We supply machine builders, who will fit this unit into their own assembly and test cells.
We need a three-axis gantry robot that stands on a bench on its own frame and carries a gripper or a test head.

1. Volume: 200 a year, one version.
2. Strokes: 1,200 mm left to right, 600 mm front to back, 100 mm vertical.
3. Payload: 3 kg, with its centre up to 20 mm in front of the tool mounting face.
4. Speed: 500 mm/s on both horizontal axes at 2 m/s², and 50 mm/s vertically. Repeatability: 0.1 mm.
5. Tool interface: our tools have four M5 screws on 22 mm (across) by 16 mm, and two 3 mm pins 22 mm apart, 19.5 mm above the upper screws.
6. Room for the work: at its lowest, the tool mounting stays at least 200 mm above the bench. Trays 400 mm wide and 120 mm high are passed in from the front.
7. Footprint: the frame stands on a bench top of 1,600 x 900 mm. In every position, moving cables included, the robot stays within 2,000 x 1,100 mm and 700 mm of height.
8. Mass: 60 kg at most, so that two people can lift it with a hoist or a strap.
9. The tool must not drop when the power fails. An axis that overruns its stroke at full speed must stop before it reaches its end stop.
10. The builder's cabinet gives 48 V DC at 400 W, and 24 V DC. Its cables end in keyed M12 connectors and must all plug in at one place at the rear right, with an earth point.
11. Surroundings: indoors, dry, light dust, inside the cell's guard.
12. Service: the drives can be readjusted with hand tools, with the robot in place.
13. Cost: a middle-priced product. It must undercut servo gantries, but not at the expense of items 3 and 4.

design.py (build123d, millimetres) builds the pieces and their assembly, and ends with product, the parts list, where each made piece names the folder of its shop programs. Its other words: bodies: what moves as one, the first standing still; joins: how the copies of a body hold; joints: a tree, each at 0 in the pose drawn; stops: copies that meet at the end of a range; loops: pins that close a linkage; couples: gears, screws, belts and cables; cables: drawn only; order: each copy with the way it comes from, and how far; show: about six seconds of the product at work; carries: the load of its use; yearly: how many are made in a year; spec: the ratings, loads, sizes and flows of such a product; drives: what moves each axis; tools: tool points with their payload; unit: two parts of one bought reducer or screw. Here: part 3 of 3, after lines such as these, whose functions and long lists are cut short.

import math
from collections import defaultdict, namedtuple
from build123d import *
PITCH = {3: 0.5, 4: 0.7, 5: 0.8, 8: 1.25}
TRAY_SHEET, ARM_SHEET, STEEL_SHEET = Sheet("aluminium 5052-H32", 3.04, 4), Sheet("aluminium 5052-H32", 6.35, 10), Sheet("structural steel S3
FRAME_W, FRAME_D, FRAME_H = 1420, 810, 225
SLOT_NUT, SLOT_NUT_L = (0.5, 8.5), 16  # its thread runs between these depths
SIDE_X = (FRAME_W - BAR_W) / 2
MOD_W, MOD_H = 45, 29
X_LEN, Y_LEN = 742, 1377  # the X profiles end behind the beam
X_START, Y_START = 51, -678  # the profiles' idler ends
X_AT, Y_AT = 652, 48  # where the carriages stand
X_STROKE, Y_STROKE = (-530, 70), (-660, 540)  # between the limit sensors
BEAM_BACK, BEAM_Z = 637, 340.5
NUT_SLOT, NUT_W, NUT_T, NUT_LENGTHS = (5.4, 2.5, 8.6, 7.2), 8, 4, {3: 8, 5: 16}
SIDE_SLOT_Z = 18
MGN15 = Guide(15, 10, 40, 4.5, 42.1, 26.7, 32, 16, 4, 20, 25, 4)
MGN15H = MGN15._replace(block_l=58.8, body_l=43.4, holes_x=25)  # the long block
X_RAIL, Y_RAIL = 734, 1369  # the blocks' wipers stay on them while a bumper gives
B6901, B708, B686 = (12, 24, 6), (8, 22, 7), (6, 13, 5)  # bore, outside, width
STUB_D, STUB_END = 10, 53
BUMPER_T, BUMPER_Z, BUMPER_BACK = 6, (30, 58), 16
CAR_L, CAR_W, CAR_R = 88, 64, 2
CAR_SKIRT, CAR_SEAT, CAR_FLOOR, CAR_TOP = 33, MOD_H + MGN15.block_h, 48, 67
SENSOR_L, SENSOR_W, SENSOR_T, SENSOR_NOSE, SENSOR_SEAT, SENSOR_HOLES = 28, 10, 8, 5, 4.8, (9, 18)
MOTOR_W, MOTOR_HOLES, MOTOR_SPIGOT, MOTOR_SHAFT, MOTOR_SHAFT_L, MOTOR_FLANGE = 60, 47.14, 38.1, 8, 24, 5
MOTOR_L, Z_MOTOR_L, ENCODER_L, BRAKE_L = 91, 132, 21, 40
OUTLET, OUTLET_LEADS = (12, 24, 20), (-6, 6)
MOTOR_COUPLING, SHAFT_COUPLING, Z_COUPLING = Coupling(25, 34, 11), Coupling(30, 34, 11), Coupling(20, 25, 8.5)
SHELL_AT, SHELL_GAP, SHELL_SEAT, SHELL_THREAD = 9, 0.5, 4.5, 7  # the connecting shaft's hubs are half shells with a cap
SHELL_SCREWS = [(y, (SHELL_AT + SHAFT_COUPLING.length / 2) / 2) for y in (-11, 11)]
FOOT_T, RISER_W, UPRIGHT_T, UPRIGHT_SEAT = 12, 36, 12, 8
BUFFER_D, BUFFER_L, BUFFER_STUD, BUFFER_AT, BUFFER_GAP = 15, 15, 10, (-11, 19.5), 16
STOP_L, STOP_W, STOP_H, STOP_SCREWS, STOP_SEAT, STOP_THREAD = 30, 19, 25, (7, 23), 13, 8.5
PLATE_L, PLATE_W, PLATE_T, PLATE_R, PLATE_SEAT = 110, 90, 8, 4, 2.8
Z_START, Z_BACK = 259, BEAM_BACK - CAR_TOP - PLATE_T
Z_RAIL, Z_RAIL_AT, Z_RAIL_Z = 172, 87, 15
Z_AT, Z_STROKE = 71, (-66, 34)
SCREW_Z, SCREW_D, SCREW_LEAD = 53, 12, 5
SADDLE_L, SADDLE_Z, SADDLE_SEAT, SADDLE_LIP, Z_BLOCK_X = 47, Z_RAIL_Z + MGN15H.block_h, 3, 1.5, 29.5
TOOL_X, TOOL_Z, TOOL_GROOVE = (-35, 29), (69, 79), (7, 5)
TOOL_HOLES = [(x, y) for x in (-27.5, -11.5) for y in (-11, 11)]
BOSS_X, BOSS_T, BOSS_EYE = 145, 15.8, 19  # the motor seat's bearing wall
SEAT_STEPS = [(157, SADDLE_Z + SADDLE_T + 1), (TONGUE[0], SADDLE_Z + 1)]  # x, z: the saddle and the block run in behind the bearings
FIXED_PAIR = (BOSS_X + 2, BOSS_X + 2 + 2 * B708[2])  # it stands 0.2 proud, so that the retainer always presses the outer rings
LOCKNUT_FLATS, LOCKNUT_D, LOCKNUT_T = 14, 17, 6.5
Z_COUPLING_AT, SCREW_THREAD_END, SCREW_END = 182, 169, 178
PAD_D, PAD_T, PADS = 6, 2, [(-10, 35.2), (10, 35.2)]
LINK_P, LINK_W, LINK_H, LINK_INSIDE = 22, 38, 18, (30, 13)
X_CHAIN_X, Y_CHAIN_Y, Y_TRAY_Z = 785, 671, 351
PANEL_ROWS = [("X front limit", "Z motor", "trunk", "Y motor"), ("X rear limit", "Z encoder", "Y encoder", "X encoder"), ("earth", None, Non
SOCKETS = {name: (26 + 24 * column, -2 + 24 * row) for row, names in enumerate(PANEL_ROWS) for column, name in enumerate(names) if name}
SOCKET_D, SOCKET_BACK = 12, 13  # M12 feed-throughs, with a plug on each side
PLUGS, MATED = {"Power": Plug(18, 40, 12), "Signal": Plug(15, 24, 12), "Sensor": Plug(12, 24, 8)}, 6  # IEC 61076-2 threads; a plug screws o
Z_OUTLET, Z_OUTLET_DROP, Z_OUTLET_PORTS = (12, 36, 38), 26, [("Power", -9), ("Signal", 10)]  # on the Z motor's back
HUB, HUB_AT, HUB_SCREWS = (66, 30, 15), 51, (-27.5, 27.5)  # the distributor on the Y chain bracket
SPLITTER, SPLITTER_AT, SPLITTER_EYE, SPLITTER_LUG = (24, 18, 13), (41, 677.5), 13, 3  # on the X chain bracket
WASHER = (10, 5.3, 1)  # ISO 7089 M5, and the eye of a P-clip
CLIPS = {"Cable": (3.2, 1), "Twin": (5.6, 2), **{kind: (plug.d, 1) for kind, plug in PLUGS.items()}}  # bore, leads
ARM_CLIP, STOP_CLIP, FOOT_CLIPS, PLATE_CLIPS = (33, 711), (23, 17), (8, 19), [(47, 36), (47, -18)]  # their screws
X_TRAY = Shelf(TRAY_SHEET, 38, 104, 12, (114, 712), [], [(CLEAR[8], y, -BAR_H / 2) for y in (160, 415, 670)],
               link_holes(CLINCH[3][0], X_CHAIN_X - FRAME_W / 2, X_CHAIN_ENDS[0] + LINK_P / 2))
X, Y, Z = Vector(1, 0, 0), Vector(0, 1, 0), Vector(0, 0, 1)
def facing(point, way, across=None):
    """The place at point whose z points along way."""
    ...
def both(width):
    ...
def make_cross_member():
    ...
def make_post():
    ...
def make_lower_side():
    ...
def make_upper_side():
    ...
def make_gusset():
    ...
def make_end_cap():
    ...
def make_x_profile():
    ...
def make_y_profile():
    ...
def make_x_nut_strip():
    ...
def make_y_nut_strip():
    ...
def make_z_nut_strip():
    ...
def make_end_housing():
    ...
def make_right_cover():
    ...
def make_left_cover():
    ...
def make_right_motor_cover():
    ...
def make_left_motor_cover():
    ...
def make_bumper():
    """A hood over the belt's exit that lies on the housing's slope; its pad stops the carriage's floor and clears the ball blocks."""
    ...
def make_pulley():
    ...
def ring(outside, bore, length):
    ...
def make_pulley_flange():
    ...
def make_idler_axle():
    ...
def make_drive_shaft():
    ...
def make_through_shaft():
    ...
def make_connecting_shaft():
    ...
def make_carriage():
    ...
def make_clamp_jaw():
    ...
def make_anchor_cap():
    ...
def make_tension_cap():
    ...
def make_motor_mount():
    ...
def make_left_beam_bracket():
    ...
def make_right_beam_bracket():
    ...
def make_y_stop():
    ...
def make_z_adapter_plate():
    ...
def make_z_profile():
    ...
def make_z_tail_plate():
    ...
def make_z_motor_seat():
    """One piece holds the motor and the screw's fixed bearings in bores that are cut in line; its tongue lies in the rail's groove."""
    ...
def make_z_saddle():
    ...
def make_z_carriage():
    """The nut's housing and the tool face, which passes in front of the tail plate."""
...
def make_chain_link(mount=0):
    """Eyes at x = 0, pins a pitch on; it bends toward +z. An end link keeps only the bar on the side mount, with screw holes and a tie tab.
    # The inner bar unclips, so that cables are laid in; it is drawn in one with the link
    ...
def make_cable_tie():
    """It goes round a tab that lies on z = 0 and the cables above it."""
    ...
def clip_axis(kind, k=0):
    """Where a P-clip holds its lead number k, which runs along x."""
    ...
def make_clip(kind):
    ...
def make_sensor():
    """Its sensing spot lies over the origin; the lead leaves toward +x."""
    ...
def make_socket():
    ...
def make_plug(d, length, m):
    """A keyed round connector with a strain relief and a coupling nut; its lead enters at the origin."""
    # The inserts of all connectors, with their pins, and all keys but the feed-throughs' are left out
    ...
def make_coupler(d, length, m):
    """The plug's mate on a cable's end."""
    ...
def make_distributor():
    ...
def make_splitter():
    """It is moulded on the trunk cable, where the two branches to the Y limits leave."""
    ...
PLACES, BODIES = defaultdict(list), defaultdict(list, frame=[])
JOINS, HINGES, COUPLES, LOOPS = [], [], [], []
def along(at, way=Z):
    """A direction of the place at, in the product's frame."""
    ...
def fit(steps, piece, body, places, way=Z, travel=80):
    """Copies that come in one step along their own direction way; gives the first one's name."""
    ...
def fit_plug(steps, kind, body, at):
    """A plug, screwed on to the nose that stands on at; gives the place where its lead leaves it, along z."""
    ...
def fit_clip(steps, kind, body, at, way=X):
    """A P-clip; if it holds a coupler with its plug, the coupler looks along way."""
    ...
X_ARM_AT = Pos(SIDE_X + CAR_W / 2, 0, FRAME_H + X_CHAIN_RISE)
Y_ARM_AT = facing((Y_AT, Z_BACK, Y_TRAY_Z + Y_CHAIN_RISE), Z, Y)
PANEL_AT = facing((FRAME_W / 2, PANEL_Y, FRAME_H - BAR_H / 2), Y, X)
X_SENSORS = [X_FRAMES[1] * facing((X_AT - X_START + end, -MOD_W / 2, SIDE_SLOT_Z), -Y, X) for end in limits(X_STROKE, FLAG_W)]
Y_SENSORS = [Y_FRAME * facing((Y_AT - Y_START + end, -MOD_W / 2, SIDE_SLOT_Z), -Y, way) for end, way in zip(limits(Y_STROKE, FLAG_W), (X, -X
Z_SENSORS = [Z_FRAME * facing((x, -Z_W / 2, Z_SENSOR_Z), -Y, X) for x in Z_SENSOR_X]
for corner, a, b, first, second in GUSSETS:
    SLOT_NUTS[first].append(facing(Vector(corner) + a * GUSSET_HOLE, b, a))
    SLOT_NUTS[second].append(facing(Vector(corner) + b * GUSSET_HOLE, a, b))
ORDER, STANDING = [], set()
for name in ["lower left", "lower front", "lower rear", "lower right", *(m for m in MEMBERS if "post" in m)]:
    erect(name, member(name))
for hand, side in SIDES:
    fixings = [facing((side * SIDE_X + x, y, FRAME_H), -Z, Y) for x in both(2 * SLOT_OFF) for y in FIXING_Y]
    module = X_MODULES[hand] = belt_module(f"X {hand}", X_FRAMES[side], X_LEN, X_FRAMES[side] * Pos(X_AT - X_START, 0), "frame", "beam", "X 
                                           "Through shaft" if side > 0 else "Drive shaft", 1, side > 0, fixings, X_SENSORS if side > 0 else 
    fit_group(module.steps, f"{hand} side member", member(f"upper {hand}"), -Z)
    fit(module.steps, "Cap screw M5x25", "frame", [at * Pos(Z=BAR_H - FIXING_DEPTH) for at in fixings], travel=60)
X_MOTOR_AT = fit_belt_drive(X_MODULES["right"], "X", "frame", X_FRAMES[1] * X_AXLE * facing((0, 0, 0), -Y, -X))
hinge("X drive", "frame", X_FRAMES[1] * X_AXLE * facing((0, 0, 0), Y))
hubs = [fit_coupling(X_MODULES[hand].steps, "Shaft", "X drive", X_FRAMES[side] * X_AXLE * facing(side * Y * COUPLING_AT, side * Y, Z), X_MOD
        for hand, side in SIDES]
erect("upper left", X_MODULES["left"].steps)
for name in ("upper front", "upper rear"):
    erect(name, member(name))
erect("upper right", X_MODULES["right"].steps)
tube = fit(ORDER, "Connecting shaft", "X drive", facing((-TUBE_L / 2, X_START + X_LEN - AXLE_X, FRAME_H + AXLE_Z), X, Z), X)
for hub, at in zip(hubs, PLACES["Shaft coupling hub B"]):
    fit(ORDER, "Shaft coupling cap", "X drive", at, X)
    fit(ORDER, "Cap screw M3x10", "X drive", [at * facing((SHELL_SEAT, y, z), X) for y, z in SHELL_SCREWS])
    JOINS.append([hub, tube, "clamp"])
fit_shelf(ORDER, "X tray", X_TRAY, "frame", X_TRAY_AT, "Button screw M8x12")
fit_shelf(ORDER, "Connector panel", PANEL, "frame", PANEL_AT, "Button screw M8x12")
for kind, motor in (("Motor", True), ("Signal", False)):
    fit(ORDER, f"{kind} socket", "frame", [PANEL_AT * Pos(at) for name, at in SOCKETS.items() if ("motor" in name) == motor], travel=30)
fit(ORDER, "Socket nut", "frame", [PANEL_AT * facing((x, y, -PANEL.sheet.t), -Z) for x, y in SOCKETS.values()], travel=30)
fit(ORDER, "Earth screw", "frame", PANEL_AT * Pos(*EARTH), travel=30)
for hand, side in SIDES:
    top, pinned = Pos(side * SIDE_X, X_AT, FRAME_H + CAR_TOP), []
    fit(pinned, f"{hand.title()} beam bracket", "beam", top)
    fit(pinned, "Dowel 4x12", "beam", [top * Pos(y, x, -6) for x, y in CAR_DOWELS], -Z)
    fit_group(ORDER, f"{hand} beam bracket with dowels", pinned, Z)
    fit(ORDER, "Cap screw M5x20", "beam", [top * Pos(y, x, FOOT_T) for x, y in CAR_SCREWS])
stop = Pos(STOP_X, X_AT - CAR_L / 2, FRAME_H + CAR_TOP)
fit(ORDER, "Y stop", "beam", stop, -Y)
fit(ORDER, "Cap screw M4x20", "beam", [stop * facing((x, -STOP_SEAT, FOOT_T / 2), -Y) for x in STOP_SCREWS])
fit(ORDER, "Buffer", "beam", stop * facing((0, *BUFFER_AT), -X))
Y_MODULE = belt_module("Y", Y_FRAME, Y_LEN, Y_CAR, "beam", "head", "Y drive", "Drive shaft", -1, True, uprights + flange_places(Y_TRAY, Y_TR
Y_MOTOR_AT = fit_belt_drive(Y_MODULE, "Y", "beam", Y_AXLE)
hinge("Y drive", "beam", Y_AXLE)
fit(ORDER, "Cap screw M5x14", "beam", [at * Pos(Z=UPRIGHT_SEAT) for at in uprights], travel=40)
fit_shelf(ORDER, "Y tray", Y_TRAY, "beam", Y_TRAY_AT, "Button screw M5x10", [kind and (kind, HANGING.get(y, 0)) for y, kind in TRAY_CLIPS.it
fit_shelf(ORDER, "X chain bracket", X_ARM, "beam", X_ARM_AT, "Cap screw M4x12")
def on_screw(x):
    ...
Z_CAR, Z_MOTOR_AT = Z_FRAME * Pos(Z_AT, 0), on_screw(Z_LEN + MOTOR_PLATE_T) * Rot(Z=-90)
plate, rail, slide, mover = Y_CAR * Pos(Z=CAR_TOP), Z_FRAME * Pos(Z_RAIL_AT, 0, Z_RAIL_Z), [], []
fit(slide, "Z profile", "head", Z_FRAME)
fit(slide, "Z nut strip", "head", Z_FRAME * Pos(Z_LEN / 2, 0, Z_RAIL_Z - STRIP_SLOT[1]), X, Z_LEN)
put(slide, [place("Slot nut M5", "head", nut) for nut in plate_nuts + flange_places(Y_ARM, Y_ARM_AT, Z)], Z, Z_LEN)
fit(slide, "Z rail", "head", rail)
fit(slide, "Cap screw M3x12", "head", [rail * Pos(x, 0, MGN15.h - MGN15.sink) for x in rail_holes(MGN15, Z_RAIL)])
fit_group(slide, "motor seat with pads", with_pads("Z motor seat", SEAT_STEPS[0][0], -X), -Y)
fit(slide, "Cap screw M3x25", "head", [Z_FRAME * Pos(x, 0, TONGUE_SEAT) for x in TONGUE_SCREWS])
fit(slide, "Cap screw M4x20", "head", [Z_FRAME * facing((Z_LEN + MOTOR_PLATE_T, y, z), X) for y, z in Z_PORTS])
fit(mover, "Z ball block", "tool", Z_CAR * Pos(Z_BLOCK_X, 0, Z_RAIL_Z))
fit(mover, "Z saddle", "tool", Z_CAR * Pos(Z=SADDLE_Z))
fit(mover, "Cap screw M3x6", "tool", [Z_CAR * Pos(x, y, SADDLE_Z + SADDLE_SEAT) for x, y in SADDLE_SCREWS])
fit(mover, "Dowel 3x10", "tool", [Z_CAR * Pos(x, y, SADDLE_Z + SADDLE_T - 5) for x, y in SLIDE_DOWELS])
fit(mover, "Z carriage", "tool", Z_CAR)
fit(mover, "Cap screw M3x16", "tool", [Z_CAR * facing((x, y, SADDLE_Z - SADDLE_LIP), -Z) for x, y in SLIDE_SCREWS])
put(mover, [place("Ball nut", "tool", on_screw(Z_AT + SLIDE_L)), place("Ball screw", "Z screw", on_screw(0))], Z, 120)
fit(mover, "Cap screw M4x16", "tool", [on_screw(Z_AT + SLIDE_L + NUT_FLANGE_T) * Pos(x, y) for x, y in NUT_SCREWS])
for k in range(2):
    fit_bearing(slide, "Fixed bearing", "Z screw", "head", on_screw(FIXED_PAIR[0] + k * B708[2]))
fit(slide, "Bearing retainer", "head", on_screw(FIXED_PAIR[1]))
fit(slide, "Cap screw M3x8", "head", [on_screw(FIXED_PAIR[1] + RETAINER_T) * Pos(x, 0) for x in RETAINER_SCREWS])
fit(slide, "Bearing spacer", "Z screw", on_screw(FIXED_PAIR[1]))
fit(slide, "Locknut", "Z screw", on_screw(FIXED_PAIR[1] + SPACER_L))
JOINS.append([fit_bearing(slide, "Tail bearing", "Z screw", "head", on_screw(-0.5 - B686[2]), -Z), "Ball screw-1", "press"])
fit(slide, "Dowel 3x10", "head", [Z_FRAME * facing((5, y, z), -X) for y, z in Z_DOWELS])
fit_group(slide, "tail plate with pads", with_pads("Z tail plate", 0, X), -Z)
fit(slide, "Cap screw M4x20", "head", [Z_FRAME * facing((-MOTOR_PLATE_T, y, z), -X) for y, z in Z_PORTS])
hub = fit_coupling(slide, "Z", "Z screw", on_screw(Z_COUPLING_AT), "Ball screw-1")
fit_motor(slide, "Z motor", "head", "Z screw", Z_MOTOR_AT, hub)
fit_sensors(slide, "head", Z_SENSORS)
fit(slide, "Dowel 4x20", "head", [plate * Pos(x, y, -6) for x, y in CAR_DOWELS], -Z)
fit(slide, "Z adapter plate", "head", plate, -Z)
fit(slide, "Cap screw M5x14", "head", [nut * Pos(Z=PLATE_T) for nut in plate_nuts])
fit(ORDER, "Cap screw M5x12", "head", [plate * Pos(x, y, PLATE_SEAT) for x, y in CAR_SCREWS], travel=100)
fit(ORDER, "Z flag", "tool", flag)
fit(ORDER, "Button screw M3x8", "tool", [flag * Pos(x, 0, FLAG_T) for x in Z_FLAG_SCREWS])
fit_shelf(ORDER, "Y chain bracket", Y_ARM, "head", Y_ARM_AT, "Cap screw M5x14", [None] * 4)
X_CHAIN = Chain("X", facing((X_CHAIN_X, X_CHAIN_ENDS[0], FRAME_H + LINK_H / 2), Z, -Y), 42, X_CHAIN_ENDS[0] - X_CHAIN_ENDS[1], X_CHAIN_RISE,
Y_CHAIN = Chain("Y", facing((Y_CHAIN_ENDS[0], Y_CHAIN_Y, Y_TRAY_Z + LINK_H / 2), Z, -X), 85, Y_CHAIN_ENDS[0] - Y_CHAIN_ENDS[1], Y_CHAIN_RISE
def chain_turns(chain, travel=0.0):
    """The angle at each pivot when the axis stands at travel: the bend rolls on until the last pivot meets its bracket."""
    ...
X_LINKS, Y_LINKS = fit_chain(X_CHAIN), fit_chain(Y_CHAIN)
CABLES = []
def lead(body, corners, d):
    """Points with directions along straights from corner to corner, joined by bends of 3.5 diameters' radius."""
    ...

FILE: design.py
def through(links, side):
    return [[body, list((at * Pos(LINK_P / 2, side)).position), list(along(at, X))] for body, at in links]


def cable(d, *runs):
    CABLES.append({"d": d, "finish": "black rubber", "through": [point for run in runs for point in run]})


def out_of(at, length=0):
    """A point of the lead that leaves a connector along at's z."""
    return (at * Pos(Z=length)).position


def outlet(motor, length, k, out=0):
    return (motor * Pos((MOTOR_W + OUTLET[0]) / 2, OUTLET_LEADS[k], length - OUTLET[2] - out)).position


def sensor_tail(sensor, out=0):
    return (sensor * Pos(SENSOR_L - SENSOR_NOSE + out, 0, SENSOR_T / 2)).position


def held_by(clip, k, kind="Twin"):
    return (clip * clip_axis(kind, k)).position


def screw_clip(kind, body, at, way=X):
    fit_clip(ORDER, kind, body, at, way)
    fit(ORDER, "Button screw M5x8", body, at * Pos(Z=WASHER[2]), travel=20)
    return at


def connector_ends(kind, k=0):
    """The places where the leads leave coupler number k and its plug."""
    at = PLACES[f"{kind} coupler"][k]
    return at * Rot(X=180), at * Pos(Z=2 * PLUGS[kind].length - MATED)


def to_beam(name):
    """From its plug on the panel through the X chain."""
    (d, side), plug = LANES[name], PANEL_PLUGS[name]
    run = through(X_LINKS, side)
    x, _, z = run[0][1]
    rise = out_of(plug, 12 if "motor" in name else 16 if name in PANEL_ROWS[0] else 30)
    return lead("frame", [out_of(plug), rise, (x, X_TRAY.span[1] + 22, z), run[0][1]], d)[:-1] + run


def to_head(name):
    """Its way to the X chain bracket's splitter, and from there through the Y chain."""
    d, side = LANES[name]
    first, second = to_beam(name), through(Y_LINKS, -side)
    (x, _, z), (_, y, z_on) = first[-1][1], second[0][1]
    before, behind = ((SPLITTER_PLACE.position.X - off, y, z) for off in both(SPLITTER[0]))
    turn = lead("beam", [first[-1][1], (x, y, z), before], d)[1 : None if name == "trunk" else -1]
    return first + turn, lead("beam", [behind, (SIDE_X + 20, y, z_on), second[0][1]], d)[:-1] + second


def onward(run, d, ahead, corners):
    """A cable that leaves its chain, runs ahead and goes on round corners."""
    body, start, way = run[-1]
    cable(d, run, lead(body, [start, Vector(start) + Vector(way) * ahead, *corners], d)[1:])


def wire(body, d, corners):
    cable(d, lead(body, corners, d))


# Diameter and lane: one layer, on the line of the chain's pins, with a tenth of a diameter between neighbours.
# All are thin-walled robot cable for a moving radius of 4 diameters; the chain's R28 is 4.7 of the thickest.
LANES = {"Z motor": (6, -11.5), "Z encoder": (5, -5.5), "trunk": (5.5, 0.4), "Y encoder": (5, 6.1), "Y motor": (5.5, 11.8)}
PANEL_PLUGS = {name: fit_plug(ORDER, "Power" if "motor" in name else "Signal", "frame", PANEL_AT * facing((x, y, MATED - SOCKET_BACK), -Z)) for name, (x, y) in SOCKETS.items()}
SPLITTER_PLACE, HUB_PLACE = X_ARM_AT * Pos(*SPLITTER_AT), Y_ARM_AT * Pos(HUB_AT, 0)
fit(ORDER, "Splitter", "beam", SPLITTER_PLACE, travel=30)
fit(ORDER, "Cap screw M3x8", "beam", SPLITTER_PLACE * Pos(0, SPLITTER_EYE, SPLITTER_LUG), travel=30)
fit(ORDER, "Distributor", "head", HUB_PLACE, travel=30)
fit(ORDER, "Cap screw M3x20", "head", [HUB_PLACE * Pos(x, 0, HUB[2]) for x in HUB_SCREWS], travel=30)
trunk_plug, *hub_plugs = (fit_plug(ORDER, kind, "head", HUB_PLACE * at) for kind, at in HUB_RECEPTACLES)

# X motor, X encoder and X limits: their own leads, plugged into the panel
for k, (name, d, x, y) in enumerate((("X motor", 5.5, 816, 738), ("X encoder", 5, 818, 752))):
    start, end = outlet(X_MOTOR_AT, MOTOR_L, k), out_of(PANEL_PLUGS[name])
    wire("frame", d, [start, (x, start.Y, start.Z), (x, y, start.Z - 8), (end.X + 4, y, end.Z), out_of(PANEL_PLUGS[name], 8), end])
side_slot = [(SIDE_X + MOD_W / 2 - 4.5, y, FRAME_H + SIDE_SLOT_Z) for y in (165, 680)]
# The front limit's lead drops down the profile's side on to the frame, and only there turns outward, under the flag's path.
under_flag = [(SIDE_X + MOD_W / 2 + out, y, FRAME_H + z) for out, y, z in ((4, 692, SIDE_SLOT_Z), (4, 706, 2), (22.5, 724, 2))]
for sensor, name, way in zip(X_SENSORS, ("X front limit", "X rear limit"),
                             ([*side_slot, *under_flag, (722, 750, 225)], [(724, 778, 236), (724, 770, 195)])):
    wire("frame", 3, [sensor_tail(sensor), sensor_tail(sensor, 8), *way, out_of(PANEL_PLUGS[name], 16), out_of(PANEL_PLUGS[name])])

# Y motor and Y encoder: their leads loop down in front of the beam, cross the X module in a clip, and are plugged in at the beam bracket.
stop_clip = screw_clip("Twin", "beam", stop * facing((STOP_CLIP[0], -STOP_W, STOP_CLIP[1]), -Y, X))
arm_clip = screw_clip("Twin", "beam", X_ARM_AT * Pos(*ARM_CLIP))
for k, (name, kind, way) in enumerate((("Y motor", "Power", 1), ("Y encoder", "Signal", -1))):
    screw_clip(kind, "beam", facing((SIDE_X - RISER_W, X_AT + FOOT_CLIPS[k], FRAME_H + CAR_TOP + FOOT_T / 2), -X, -way * Y), way * X)
    (coupler, plug), (d, side) = connector_ends(kind), LANES[name]
    front, rear, end = held_by(stop_clip, k), held_by(arm_clip, k), out_of(plug)
    fall = [outlet(Y_MOTOR_AT, MOTOR_L, 1 - k, out) for out in (0, 50 - 15 * k)] + [(768, 569 - 7 * k, 415 + 15 * k), (742, 569 - 7 * k, 322), (726, front.Y, front.Z)]
    under_carriage = [(end.X, front.Y, front.Z), (end.X, 610, front.Z), (end.X, 630, end.Z)] if k else [front - X * 26, (end.X, front.Y, end.Z)]
    wire("beam", d, [*fall, *under_carriage, end])
    run = to_beam(name)
    cable(d, run, lead("beam", [run[-1][1], Vector(run[-1][1]) + Y * 45, (X_CHAIN_X + side, rear.Y, rear.Z), rear - X * 42, (end.X, rear.Y, end.Z), out_of(coupler)], d)[1:])

# Y limits: a branch from the splitter to a coupler behind the beam, and the sensor's own lead with its plug
branches = [SPLITTER_PLACE * facing((-SPLITTER[0] / 2, y, LINK_H / 2), -X) for y in (0, 5)]
coupler, plug = connector_ends("Sensor", 0)
wire("beam", 3, [out_of(branches[0]), out_of(branches[0], 26), (690, 677, 341), (560, 670, 341), out_of(coupler, 9), out_of(coupler)])
wire("beam", 3, [sensor_tail(Y_SENSORS[1]), sensor_tail(Y_SENSORS[1], 8), (560, 634, 314), (524, 644, 279), out_of(plug, 22), out_of(plug)])
coupler, plug = connector_ends("Sensor", 1)
clips = [held_by(at, 0, "Cable") for at in PLACES["Cable clip"]]
round_coupler = [clips[0] - X * 40, (535, 660, 320), (495, 660, 320), clips[0] - X * 130]

wire("beam", 3, [out_of(branches[1]), out_of(branches[1], 26), (690, 682, 332), (632, 692, 332), clips[0] + X * 16, *round_coupler, clips[-1] - X * 10, out_of(coupler, 20), out_of(coupler)])
wire("beam", 3, [sensor_tail(Y_SENSORS[0]), sensor_tail(Y_SENSORS[0], 12), (-585, 645, 314), out_of(plug, 15), out_of(plug)])

# Z motor with brake and Z encoder: plugged into the motor's back
for name, (kind, at) in zip(("Z motor", "Z encoder"), MOTOR_RECEPTACLES):
    (first, second), end = to_head(name), out_of(fit_plug(ORDER, kind, "head", Z_MOTOR_AT * at))
    top = Vector(second[-1][1][0] + 53, second[-1][1][1], end.Z)
    onward(first + second, LANES[name][0], 53, [top, (end.X, 615 if kind == "Power" else top.Y, end.Z), end])
# The trunk: to the splitter, and on to the distributor, which takes the plugs of the Z limits and of the two tool leads
first, second = to_head("trunk")
cable(LANES["trunk"][0], first)
onward(second, LANES["trunk"][0], 46, [(second[-1][1][0] + 46, second[-1][1][1], out_of(trunk_plug, 30).Z), out_of(trunk_plug, 30), out_of(trunk_plug)])
for k, (sensor, plug) in enumerate(zip(Z_SENSORS[::-1], hub_plugs)):
    over = out_of(plug, 12 + 7 * k)
    past = [(82, 610, 430), (74, 558.5, 400), (74, 558.5, 335), sensor_tail(sensor, 12)] if k else [(77, 610, 455), sensor_tail(sensor, 30)]
    wire("head", 3, [out_of(plug), over, (past[0][0], over.Y, over.Z), *past, sensor_tail(sensor)])
# The tool leads are clipped to the adapter plate just above their plugs, which so stay clear of the right X module
tool_clips = [screw_clip("Twin", "head", plate * Pos(x, y, PLATE_T) * Rot(Z=-90)) for x, y in PLATE_CLIPS]
for k, (kind, d, plug) in enumerate(zip(("Power", "Sensor"), (5, 4), hub_plugs[2:])):
    over, held = out_of(plug, 18 + 9 * k), held_by(tool_clips[1], k)
    free = [held - Z * 20, held - Z * 20 + X * 34] if k else [held - Z * 27, held + (2, 7, -43), held + (2, 7, -48)]
    fit(ORDER, f"{kind} plug", "head", facing(free[-1], X if k else -Z), travel=5)
    wire("head", d, [out_of(plug), over, (held.X, held.Y, over.Z), *free])

STATIONS, SAFE_Z, WORK_Z = [(0, 0), (-320, 440), (-120, -220), (0, 0)], 0, -55
XY_SPEED, Z_SPEED = 500, 50


def pose(x, y):
    move = {"X": x, "Y": y}
    for chain, travel, stations in zip((X_CHAIN, Y_CHAIN), (x, y), zip(*STATIONS)):
        drawn, now, furthest = (chain_turns(chain, at) for at in (0, travel, min(stations)))
        last = max(k for k, turn in enumerate(furthest) if turn > chain.sag)
        move |= {f"{chain.name} link {k}": now[k] - drawn[k] for k in range(chain.lying, last + 1)}
    return move


SHOW = []
for start, end in zip(STATIONS, STATIONS[1:]):
    longest = max(abs(b - a) for a, b in zip(start, end))
    count = math.ceil(longest / LINK_P)
    for k in range(1, count + 1):
        SHOW.append({"move": pose(*(a + (b - a) * k / count for a, b in zip(start, end))), "seconds": longest / XY_SPEED / count, "steady": True})
    if any(end):
        SHOW += [{"move": {"Z": z}, "seconds": (SAFE_Z - WORK_Z) / Z_SPEED} for z in (WORK_Z, SAFE_Z)]


# ================================================================ pieces
def made(material, finish, *names):
    return {name: {"folder": name.lower().replace(" ", "_"), "material": material, "finish": finish} for name in names}


def bought(name, material, finish, **more):
    return {"bought": name, "material": material, "finish": finish, **more}


def thread(m, start, end, pitch=None, male=False):
    return {"male": male, "d": m, "pitch": pitch or PITCH[m], "from": list(start), "to": list(end)}


def block_threads(guide):
    return [thread(3, (x, y, z), (x, y, z - guide.thread)) for x, y, z in block_holes(guide)]


def nose_threads(ports):
    return [thread(PLUGS[kind].m, out_of(at), out_of(at, MATED), 1, True) for kind, at in ports]


SILVER, ANODISED, BLACK = "aluminium", "#1b1b1d anodised", "#1b1b1d paint"
NYLON, RED, GREY = "#1e1e20 plastic", "#d01830 plastic", "#b9b7b0 plastic"
STANDARDS = {"Cap": "ISO4762", "Button": "ISO7380", "Countersunk": "ISO10642"}
BELT_MOTOR = "closed-loop stepper motor NEMA 24, 3 N m, 48 V 4 A, 1000-line encoder"
Z_MOTOR = "closed-loop stepper motor NEMA 24, 1.2 N m, 48 V 3 A, 1000-line encoder, power-off brake 24 V, M12 receptacles"
BALL_SCREW = "ball screw 1205 with flanged nut and wipers, ends machined"
DRAG_CHAIN = "drag chain 13 x 30, pitch 22, R28, with end links"
COUPLINGS = {"Motor": "jaw coupling 25 x 34, clamp hubs 10 and 8", "Shaft": "jaw coupling 30 x 34, clamp hub 10, half-shell hub 16", "Z": "jaw coupling 20 x 25, clamp hubs 6 and 8"}
BEARINGS = {"Pulley": "BEARING 6901", "Fixed": "angular contact ball bearing 708A, 8x22x7, sealed", "Tail": "BEARING 686"}
CONTACTS = {"Power": "6 pins, 63 V 5 A", "Signal": "8 pins, 30 V 2 A", "Sensor": "4 pins, 30 V 3 A"}
SLOT_NUT_THREAD = [thread(8, *((0, 0, -z) for z in SLOT_NUT))]
SOCKET_THREAD = [thread(SOCKET_D, (0, 0, 0), (0, 0, -SOCKET_BACK), 1, True)]
PIECES = {
    **made("aluminium 6063-T6", SILVER, "Lower side", "Upper side", "Cross member", "Post", "X profile", "Y profile", "Z profile"),
    **made("aluminium 6061-T6", ANODISED, "End housing", "Left cover", "Right cover", "Left motor cover", "Right motor cover", "Carriage", "Clamp jaw",
           "Anchor cap", "Tension cap", "Motor mount", "Left beam bracket", "Right beam bracket", "Z adapter plate", "Z tail plate",
           "Z motor seat", "Z saddle", "Y stop"),
    **made("aluminium 6061-T6", SILVER, "Pulley", "Pulley flange", "Z carriage"),
    **made(TRAY_SHEET.material, BLACK, "X tray", "Y tray"),
    **made("aluminium A380", BLACK, "Gusset"),
    **made("PA6", NYLON, "End cap"),
    **made("TPU", RED, "Bumper"),
    **made("steel C45", "blackened steel", "Idler axle", "Drive shaft", "Through shaft", "Bearing spacer"),
    **made("stainless steel 304", "stainless steel", "Connecting shaft"),
    **made("mild steel S235", "zinc steel", "X nut strip", "Y nut strip", "Z nut strip"),
    **made(ARM_SHEET.material, BLACK, "X chain bracket", "Y chain bracket"),
    **made(STEEL_SHEET.material, BLACK, "Connector panel"),  # bare under the earth screw and both fixing screws
    **made(STEEL_SHEET.material, "blackened steel", "Flag", "Z flag", "Bearing retainer"),
    **{name: {"bought": f"{STANDARDS[name.split()[0]]} {name.split()[-1]}", "finish": "blackened steel"} for name in PLACES if " screw M" in name},
    **{f"{kind} bearing {part} ring": bought(name, "steel", "stainless steel") for kind, name in BEARINGS.items() for part in ("inner", "outer")},
    **{f"{kind} coupling hub {end}": bought(name, "aluminium", SILVER) for kind, name in COUPLINGS.items() for end in "AB"},
    **{f"{kind} coupling spider": bought(name, "TPU", GREY if kind == "Shaft" else RED) for kind, name in COUPLINGS.items()},
    **{f"Chain {part}": bought(DRAG_CHAIN, "PA6-GF30", NYLON) for part in ("link", "fixed end", "moving end")},
    "Shaft coupling hub B": bought(COUPLINGS["Shaft"], "aluminium", SILVER, threads=[thread(3, (0, y, z), (-SHELL_THREAD, y, z)) for y, z in SHELL_SCREWS]),
    "Shaft coupling cap": bought(COUPLINGS["Shaft"], "aluminium", SILVER),
    **{f"{kind} clip": bought(f"P-clip {bore:g} x {bore * leads:g}, M5 eye", "steel", "blackened steel") for kind, (bore, leads) in CLIPS.items()},
    **{f"{kind} {half}": bought(f"keyed cable {half} M{m}, {CONTACTS[kind]}", "PA6", NYLON, grams=length // 3,
                                threads=[thread(m, (0, 0, length), (0, 0, length - MATED), 1, half == "coupler")])
       for kind, (_, length, m) in PLUGS.items() for half in ("plug", "coupler")},
    "Earth screw": {"bought": "ISO7380 M4x8"},
    "Locknut": bought("ball screw locknut M8x1, square, with locking set screw", "steel", "steel", threads=[thread(8, (0, 0, 0), (0, 0, LOCKNUT_T), 1)]),
    "Washer M5": {"bought": "ISO7089 M5"},
    "Clinch nut M3": {"bought": "CLINCH M3"},
    "Clinch nut M4": {"bought": "CLINCH M4"},
    "Dowel 3x10": {"bought": "ISO2338 3x10"},
    "Dowel 4x12": {"bought": "ISO2338 4x12"},
    "Dowel 4x20": {"bought": "ISO2338 4x20"},
    "Stop pad": {"bought": f"FOOT {PAD_D}x{PAD_T}"},
    "Buffer": bought("rubber buffer 15 x 15 with a steel stud M4 x 10", "rubber", "black rubber", grams=7, threads=[thread(4, (0, 0, 0), (0, 0, -BUFFER_STUD), male=True)]),
    "Key": bought("parallel key DIN 6885 A 5x5x20", "steel", "steel"),
    "Slot nut M8": bought("self-holding T-slot nut M8 for slot 8", "steel", "zinc steel", threads=SLOT_NUT_THREAD),
    # Its teeth bite through the anodising and bond the frame to the panel; they aren't drawn
    "Earthing slot nut": bought("self-holding earthing T-slot nut M8 for slot 8, serrated", "steel", "zinc steel", threads=SLOT_NUT_THREAD),
    **{f"Slot nut M{m}": bought(f"self-holding T-slot nut M{m} for slot 5, {length} long", "steel", "zinc steel",
                                threads=[thread(m, (0, 0, -NUT_SLOT[1]), (0, 0, -NUT_SLOT[1] - NUT_T))]) for m, length in NUT_LENGTHS.items()},
    "X rail": bought(f"linear guide rail MGN15 x {X_RAIL}, hardened and ground", "steel", "steel"),
    "Y rail": bought(f"linear guide rail MGN15 x {Y_RAIL}, hardened and ground", "steel", "steel"),
    "Z rail": bought(f"linear guide rail MGN15 x {Z_RAIL}, hardened and ground", "steel", "steel"),
    "Ball block": bought("linear guide ball block MGN15C with wipers", "steel", "steel", grams=59, threads=block_threads(MGN15)),
    "Z ball block": bought("linear guide ball block MGN15H with wipers", "steel", "steel", grams=92, threads=block_threads(MGN15H)),
    "X belt": bought("toothed belt HTD 5M x 25, polyurethane with steel cord, open, 1715 long", "rubber", "black rubber", grams=165),
    "Y belt": bought("toothed belt HTD 5M x 25, polyurethane with steel cord, open, 2985 long", "rubber", "black rubber", grams=300),
    "Belt motor case": bought(BELT_MOTOR, "steel", BLACK, grams=950),
    "Belt motor rotor": bought(BELT_MOTOR, "steel", "steel", grams=350),
    "Z motor case": bought(Z_MOTOR, "steel", BLACK, grams=1200, threads=nose_threads(MOTOR_RECEPTACLES)),
    "Z motor rotor": bought(Z_MOTOR, "steel", "steel", grams=300),
    "Ball screw": bought(BALL_SCREW, "steel", "steel", threads=[thread(8, (0, 0, FIXED_PAIR[1]), (0, 0, SCREW_THREAD_END), 1, True)]),
    "Ball nut": bought(BALL_SCREW, "steel", "steel"),
    "Cable tie": bought("cable tie 3.6 x 150", "PA6", NYLON, flexible=True),
    "Limit sensor": bought("inductive proximity sensor, flat 28 x 10 x 8, 24 V 15 mA, NC, range 2.5", "PBT", NYLON, grams=8),
    "Motor socket": bought("keyed panel feed-through socket M12, 6 pins, 63 V 5 A", "brass", "nickel", grams=10, threads=SOCKET_THREAD),
    "Signal socket": bought("keyed panel feed-through socket M12, 8 pins, 30 V 2 A", "brass", "nickel", grams=10, threads=SOCKET_THREAD),
    "Socket nut": bought("panel nut M12x1", "brass", "nickel", threads=[thread(SOCKET_D, (0, 0, 0), (0, 0, 3), 1)]),
    "Distributor": bought("passive distributor box, M12 trunk socket, 4 M8 sockets, 30 V 2 A", "PBT", NYLON, grams=45, threads=nose_threads(HUB_RECEPTACLES)),
    "Splitter": bought("moulded cable splitter with two branches, 30 V 2 A", "PBT", NYLON, grams=8),
}


# Each slide from stop to stop: 642, 1232 and 106, for strokes of 600, 1200 and 100.
BUMPED = BUMPER_T + CAR_L / 2
RANGES = {"X": (X_START + BUMPED - X_AT, X_START + X_LEN - BUMPED - X_AT),
          "Y": (Y_START + BUMPED - Y_AT, Y_STROKE[1] + BUFFER_GAP),
          "Z": (PAD_T - Z_AT, SEAT_STEPS[0][0] - PAD_T - SADDLE_L - Z_AT)}
STOPS = {"X": ("Carriage-1", "Bumper-1", "Bumper-2"), "Y": ("Carriage-3", "Bumper-5", "Buffer-1"), "Z": ("Z saddle-1", "Stop pad-3", "Stop pad-1")}


def copies(piece, shape):
    return [at * shape for at in PLACES[piece]]


if __name__ == "__main__":
    assembly = Compound(children=[
        *copies("Lower side", make_lower_side()),  # Lower side
        *copies("Upper side", make_upper_side()),  # Upper side
        *copies("Cross member", make_cross_member()),  # Cross member
        *copies("Post", make_post()),  # Post
        *copies("Gusset", make_gusset()),  # Gusset
        *copies("End cap", make_end_cap()),  # End cap
        *copies("X profile", make_x_profile()),  # X profile
        *copies("Y profile", make_y_profile()),  # Y profile
        *copies("X nut strip", make_x_nut_strip()),  # X nut strip
        *copies("Y nut strip", make_y_nut_strip()),  # Y nut strip
        *copies("End housing", make_end_housing()),  # End housing
        *copies("Left cover", make_left_cover()),  # Left cover
        *copies("Right cover", make_right_cover()),  # Right cover
        *copies("Left motor cover", make_left_motor_cover()),  # Left motor cover
        *copies("Right motor cover", make_right_motor_cover()),  # Right motor cover
        *copies("Bumper", make_bumper()),  # Bumper
        *copies("Pulley", make_pulley()),  # Pulley
        *copies("Pulley flange", make_pulley_flange()),  # Pulley flange
        *copies("Idler axle", make_idler_axle()),  # Idler axle
        *copies("Drive shaft", make_drive_shaft()),  # Drive shaft
        *copies("Through shaft", make_through_shaft()),  # Through shaft
        *copies("Connecting shaft", make_connecting_shaft()),  # Connecting shaft
        *copies("Carriage", make_carriage()),  # Carriage
        *copies("Clamp jaw", make_clamp_jaw()),  # Clamp jaw
        *copies("Anchor cap", make_anchor_cap()),  # Anchor cap
        *copies("Tension cap", make_tension_cap()),  # Tension cap
        *copies("Motor mount", make_motor_mount()),  # Motor mount
        *copies("Left beam bracket", make_left_beam_bracket()),  # Left beam bracket
        *copies("Right beam bracket", make_right_beam_bracket()),  # Right beam bracket
        *copies("Y stop", make_y_stop()),  # Y stop
        *copies("Z adapter plate", make_z_adapter_plate()),  # Z adapter plate
        *copies("Z profile", make_z_profile()),  # Z profile
        *copies("Z nut strip", make_z_nut_strip()),  # Z nut strip
        *copies("Z tail plate", make_z_tail_plate()),  # Z tail plate
        *copies("Z motor seat", make_z_motor_seat()),  # Z motor seat
        *copies("Z saddle", make_z_saddle()),  # Z saddle
        *copies("Z carriage", make_z_carriage()),  # Z carriage
        *copies("Bearing retainer", make_bearing_retainer()),  # Bearing retainer
        *copies("Bearing spacer", make_bearing_spacer()),  # Bearing spacer
        *copies("X tray", make_x_tray()),  # X tray
        *copies("Y tray", make_y_tray()),  # Y tray
        *copies("X chain bracket", make_x_chain_bracket()),  # X chain bracket
        *copies("Y chain bracket", make_y_chain_bracket()),  # Y chain bracket
        *copies("Connector panel", make_connector_panel()),  # Connector panel
        *copies("Flag", make_flag()),  # Flag
        *copies("Z flag", make_z_flag()),  # Z flag
        *copies("X rail", make_rail(MGN15, X_RAIL)),  # X rail
        *copies("Y rail", make_rail(MGN15, Y_RAIL)),  # Y rail
        *copies("Z rail", make_rail(MGN15, Z_RAIL)),  # Z rail
        *copies("Ball block", make_ball_block(MGN15)),  # Ball block
        *copies("Z ball block", make_ball_block(MGN15H)),  # Z ball block
        *copies("X belt", make_belt(X_LEN)),  # X belt
        *copies("Y belt", make_belt(Y_LEN)),  # Y belt
        *copies("Ball screw", make_ball_screw()),  # Ball screw
        *copies("Ball nut", make_ball_nut()),  # Ball nut
        *copies("Belt motor case", make_motor_case(MOTOR_L, (11, 60, MOTOR_L - ENCODER_L), OUTLET)),  # Belt motor case
        *copies("Belt motor rotor", make_motor_rotor()),  # Belt motor rotor
        *copies("Z motor case", make_motor_case(Z_MOTOR_L, (11, Z_MOTOR_L - ENCODER_L - BRAKE_L, Z_MOTOR_L - ENCODER_L), Z_OUTLET, MOTOR_RECEPTACLES)),  # Z motor case
        *copies("Z motor rotor", make_motor_rotor()),  # Z motor rotor
        *copies("Motor coupling hub A", make_coupling_hub(MOTOR_COUPLING, STUB_D)),  # Motor coupling hub A
        *copies("Motor coupling hub B", make_coupling_hub(MOTOR_COUPLING, MOTOR_SHAFT)),  # Motor coupling hub B
        *copies("Motor coupling spider", make_spider(MOTOR_COUPLING)),  # Motor coupling spider
        *copies("Shaft coupling hub A", make_coupling_hub(SHAFT_COUPLING, STUB_D)),  # Shaft coupling hub A
        *copies("Shaft coupling hub B", make_shell_hub()),  # Shaft coupling hub B
        *copies("Shaft coupling cap", make_shell_cap()),  # Shaft coupling cap
        *copies("Shaft coupling spider", make_spider(SHAFT_COUPLING)),  # Shaft coupling spider
        *copies("Z coupling hub A", make_coupling_hub(Z_COUPLING, B686[0])),  # Z coupling hub A
        *copies("Z coupling hub B", make_coupling_hub(Z_COUPLING, MOTOR_SHAFT)),  # Z coupling hub B
        *copies("Z coupling spider", make_spider(Z_COUPLING)),  # Z coupling spider
        *copies("Pulley bearing inner ring", make_inner_ring(*B6901)),  # Pulley bearing inner ring
        *copies("Pulley bearing outer ring", make_outer_ring(*B6901)),  # Pulley bearing outer ring
        *copies("Fixed bearing inner ring", make_inner_ring(*B708)),  # Fixed bearing inner ring
        *copies("Fixed bearing outer ring", make_outer_ring(*B708)),  # Fixed bearing outer ring
        *copies("Tail bearing inner ring", make_inner_ring(*B686)),  # Tail bearing inner ring
        *copies("Tail bearing outer ring", make_outer_ring(*B686)),  # Tail bearing outer ring
        *copies("Chain link", make_chain_link()),  # Chain link
        *copies("Chain fixed end", make_chain_link(-1)),  # Chain fixed end
        *copies("Chain moving end", make_chain_link(1)),  # Chain moving end
        *copies("Cable tie", make_cable_tie()),  # Cable tie
        *copies("Cable clip", make_clip("Cable")),  # Cable clip
        *copies("Twin clip", make_clip("Twin")),  # Twin clip
        *copies("Power clip", make_clip("Power")),  # Power clip
        *copies("Signal clip", make_clip("Signal")),  # Signal clip
        *copies("Sensor clip", make_clip("Sensor")),  # Sensor clip
        *copies("Washer M5", ring(*WASHER)),  # Washer M5
        *copies("Limit sensor", make_sensor()),  # Limit sensor
        *copies("Motor socket", make_socket()),  # Motor socket
        *copies("Signal socket", make_socket()),  # Signal socket
        *copies("Socket nut", make_hex_nut(SOCKET_D, 15, 3)),  # Socket nut
        *copies("Power plug", make_plug(*PLUGS["Power"])),  # Power plug
        *copies("Power coupler", make_coupler(*PLUGS["Power"])),  # Power coupler
        *copies("Signal plug", make_plug(*PLUGS["Signal"])),  # Signal plug
        *copies("Signal coupler", make_coupler(*PLUGS["Signal"])),  # Signal coupler
        *copies("Sensor plug", make_plug(*PLUGS["Sensor"])),  # Sensor plug
        *copies("Sensor coupler", make_coupler(*PLUGS["Sensor"])),  # Sensor coupler
        *copies("Distributor", make_distributor()),  # Distributor
        *copies("Splitter", make_splitter()),  # Splitter
        *copies("Stop pad", make_pad()),  # Stop pad
        *copies("Buffer", make_buffer()),  # Buffer
        *copies("Key", make_key()),  # Key
        *copies("Locknut", make_locknut()),  # Locknut
        *copies("Slot nut M8", make_slot_nut()),  # Slot nut M8
        *copies("Earthing slot nut", make_slot_nut()),  # Earthing slot nut
        *copies("Slot nut M5", make_module_nut(5, NUT_LENGTHS[5])),  # Slot nut M5
        *copies("Slot nut M3", make_module_nut(3, NUT_LENGTHS[3])),  # Slot nut M3
        *copies("Clinch nut M3", make_clinch_nut(3)),  # Clinch nut M3
        *copies("Clinch nut M4", make_clinch_nut(4)),  # Clinch nut M4
        *copies("Dowel 3x10", make_dowel(3, 10)),  # Dowel 3x10
        *copies("Dowel 4x12", make_dowel(4, 12)),  # Dowel 4x12
        *copies("Dowel 4x20", make_dowel(4, 20)),  # Dowel 4x20
        *copies("Earth screw", make_button_screw(4, 8)),  # Earth screw
        *copies("Button screw M3x8", make_button_screw(3, 8)),  # Button screw M3x8
        *copies("Button screw M5x8", make_button_screw(5, 8)),  # Button screw M5x8
        *copies("Button screw M5x10", make_button_screw(5, 10)),  # Button screw M5x10
        *copies("Button screw M8x12", make_button_screw(8, 12)),  # Button screw M8x12
        *copies("Cap screw M3x6", make_cap_screw(3, 6)),  # Cap screw M3x6
        *copies("Cap screw M3x8", make_cap_screw(3, 8)),  # Cap screw M3x8
        *copies("Cap screw M3x10", make_cap_screw(3, 10)),  # Cap screw M3x10
        *copies("Cap screw M3x12", make_cap_screw(3, 12)),  # Cap screw M3x12
        *copies("Cap screw M3x16", make_cap_screw(3, 16)),  # Cap screw M3x16
        *copies("Cap screw M3x20", make_cap_screw(3, 20)),  # Cap screw M3x20
        *copies("Cap screw M3x25", make_cap_screw(3, 25)),  # Cap screw M3x25
        *copies("Cap screw M4x12", make_cap_screw(4, 12)),  # Cap screw M4x12
        *copies("Cap screw M4x16", make_cap_screw(4, 16)),  # Cap screw M4x16
        *copies("Cap screw M4x20", make_cap_screw(4, 20)),  # Cap screw M4x20
        *copies("Cap screw M4x25", make_cap_screw(4, 25)),  # Cap screw M4x25
        *copies("Cap screw M4x50", make_cap_screw(4, 50)),  # Cap screw M4x50
        *copies("Cap screw M5x12", make_cap_screw(5, 12)),  # Cap screw M5x12
        *copies("Cap screw M5x14", make_cap_screw(5, 14)),  # Cap screw M5x14
        *copies("Cap screw M5x20", make_cap_screw(5, 20)),  # Cap screw M5x20
        *copies("Cap screw M5x25", make_cap_screw(5, 25)),  # Cap screw M5x25
        *copies("Cap screw M8x16", make_cap_screw(8, 16)),  # Cap screw M8x16
        *copies("Countersunk screw M3x6", make_countersunk_screw(6)),  # Countersunk screw M3x6
        *copies("Countersunk screw M3x8", make_countersunk_screw(8)),  # Countersunk screw M3x8
        *copies("Countersunk screw M3x12", make_countersunk_screw(12)),  # Countersunk screw M3x12
    ])

product = {
    "name": "Three-axis belt gantry robot on a T-slot frame",
    "yearly": 200,
    "pieces": PIECES,
    "bodies": BODIES,
    "joins": JOINS,
    "joints": [
        {"name": "X", "type": "slide", "on": "frame", "moves": "beam", "at": [SIDE_X, X_AT, FRAME_H + MOD_H + MGN15.h], "axis": [0, 1, 0], "range": RANGES["X"]},
        {"name": "Y", "type": "slide", "on": "beam", "moves": "head", "at": [Y_AT, BEAM_BACK - MOD_H - MGN15.h, BEAM_Z], "axis": [1, 0, 0], "range": RANGES["Y"]},
        {"name": "Z", "type": "slide", "on": "head", "moves": "tool", "at": [Y_AT, Z_BACK - Z_RAIL_Z - MGN15.h, Z_START + Z_AT + Z_BLOCK_X], "axis": [0, 0, 1], "range": RANGES["Z"]},
        {"name": "Z screw", "type": "hinge", "on": "head", "moves": "Z screw", "at": list(on_screw(BOSS_X).position), "axis": [0, 0, 1]},
        *HINGES,
    ],
    "stops": [{"joint": axis, "at": at, "between": [mover, stop]} for axis, (mover, *stops) in STOPS.items() for at, stop in zip(RANGES[axis], stops)],
    "loops": LOOPS,
    "couples": [*COUPLES, {"follows": "Z screw", "drive": "Z", "ratio": -360 / SCREW_LEAD, "between": ["Ball screw-1", "Ball nut-1"], "unit": True}],
    # X and Y: 2 N m running and 3 N m peak on a pitch radius of 20.7; with the payload, 2 m/s2 and friction they need 65 and 35 N.
    # Z needs 45 N, and its brake has 0.03 N m to hold. The driver limits the thrust to 225 N: on a tool whose axis stands 20 before
    # the tool face that is 10 N m, against the long block's static 58.
    "drives": [
        {"joint": "X", "by": ["Belt motor case-1", "Belt motor rotor-1"], "rated": 90, "peak": 135, "speed": XY_SPEED},
        {"joint": "Y", "by": ["Belt motor case-2", "Belt motor rotor-2"], "rated": 90, "peak": 135, "speed": XY_SPEED},
        {"joint": "Z", "by": ["Z motor case-1", "Z motor rotor-1"], "rated": 150, "peak": 225, "speed": Z_SPEED, "brake": True},
    ],
    "tools": [{"on": "Z carriage-1", "at": list((Z_CAR * Pos(sum(x for x, _ in TOOL_HOLES) / 4, 0, TOOL_Z[1])).position), "payload_kg": 3}],
    "carries": [{"on": ["Z carriage-1"], "newtons": 30}],

    # The cabinet is left out; its cables plug into the feed-throughs of the connector panel, and its earth wire goes on the earth screw.
    # Mains, its fuse and its switch stay in the cabinet: the robot carries 48 V at most. Each chain cable has a connector at every end.
    # 48 V, 400 W supply, fused 10 A, through the two-channel stop relay: drivers X (4 A), Y (4 A) and Z (3 A), by the motor cables, 4 x 0.5 mm2, shielded.
    # 24 V, 5 A supply, which also feeds the controller and the stop relay. Two branches go to the robot. One, fused 0.5 A: Z brake (0.25 A, by 2 x 0.14 mm2 more in the Z motor cable).
    #   The other, fused 2 A as its connectors are rated: six limit sensors (15 mA each, 3 x 0.14 mm2, to the controller's inputs) and tool power (1.5 A).
    #   The trunk, 2 x 0.34 + 6 x 0.14 mm2, carries that branch, the Y and Z limits and two tool signals.
    # 5 V from each driver: its motor's encoder (0.1 A), by the encoder cable, 3 x 2 x 0.1 mm2, shielded.
    # The Z brake is switched by the Z driver's brake output, in series with the stop relay's contact. It opens only once the motor holds the load,
    #   and closes on a driver alarm, on disabling and when the 48 V fail.
    # A buffer module on each supply, ahead of the stop relay, holds it for 0.2 s when the power fails: 48 V at 10 A, and 24 V at 5 A with the
    #   controller and the relay on it. Its signal makes the controller brake all axes at peak force.
    # The stop button on the cabinet ramps all axes down; 0.3 s later the relay cuts the three drives and the brake. A limit stops its axis at peak force.
    # Homing, at 20 mm/s: first Z up, then X to the rear and Y to the right, so that the tool leaves the work and crosses no member.
    # With a tool that hangs below the frame's top, a soft limit keeps X behind the front cross member.
    # Belts, shaft and screw run open, so the robot works inside a guard whose door switch is in the same circuit
    "cables": CABLES,
    "order": ORDER,
    "show": SHOW,
    "spec": {"grams": 51400, "volts": 48, "watts": 400},
}
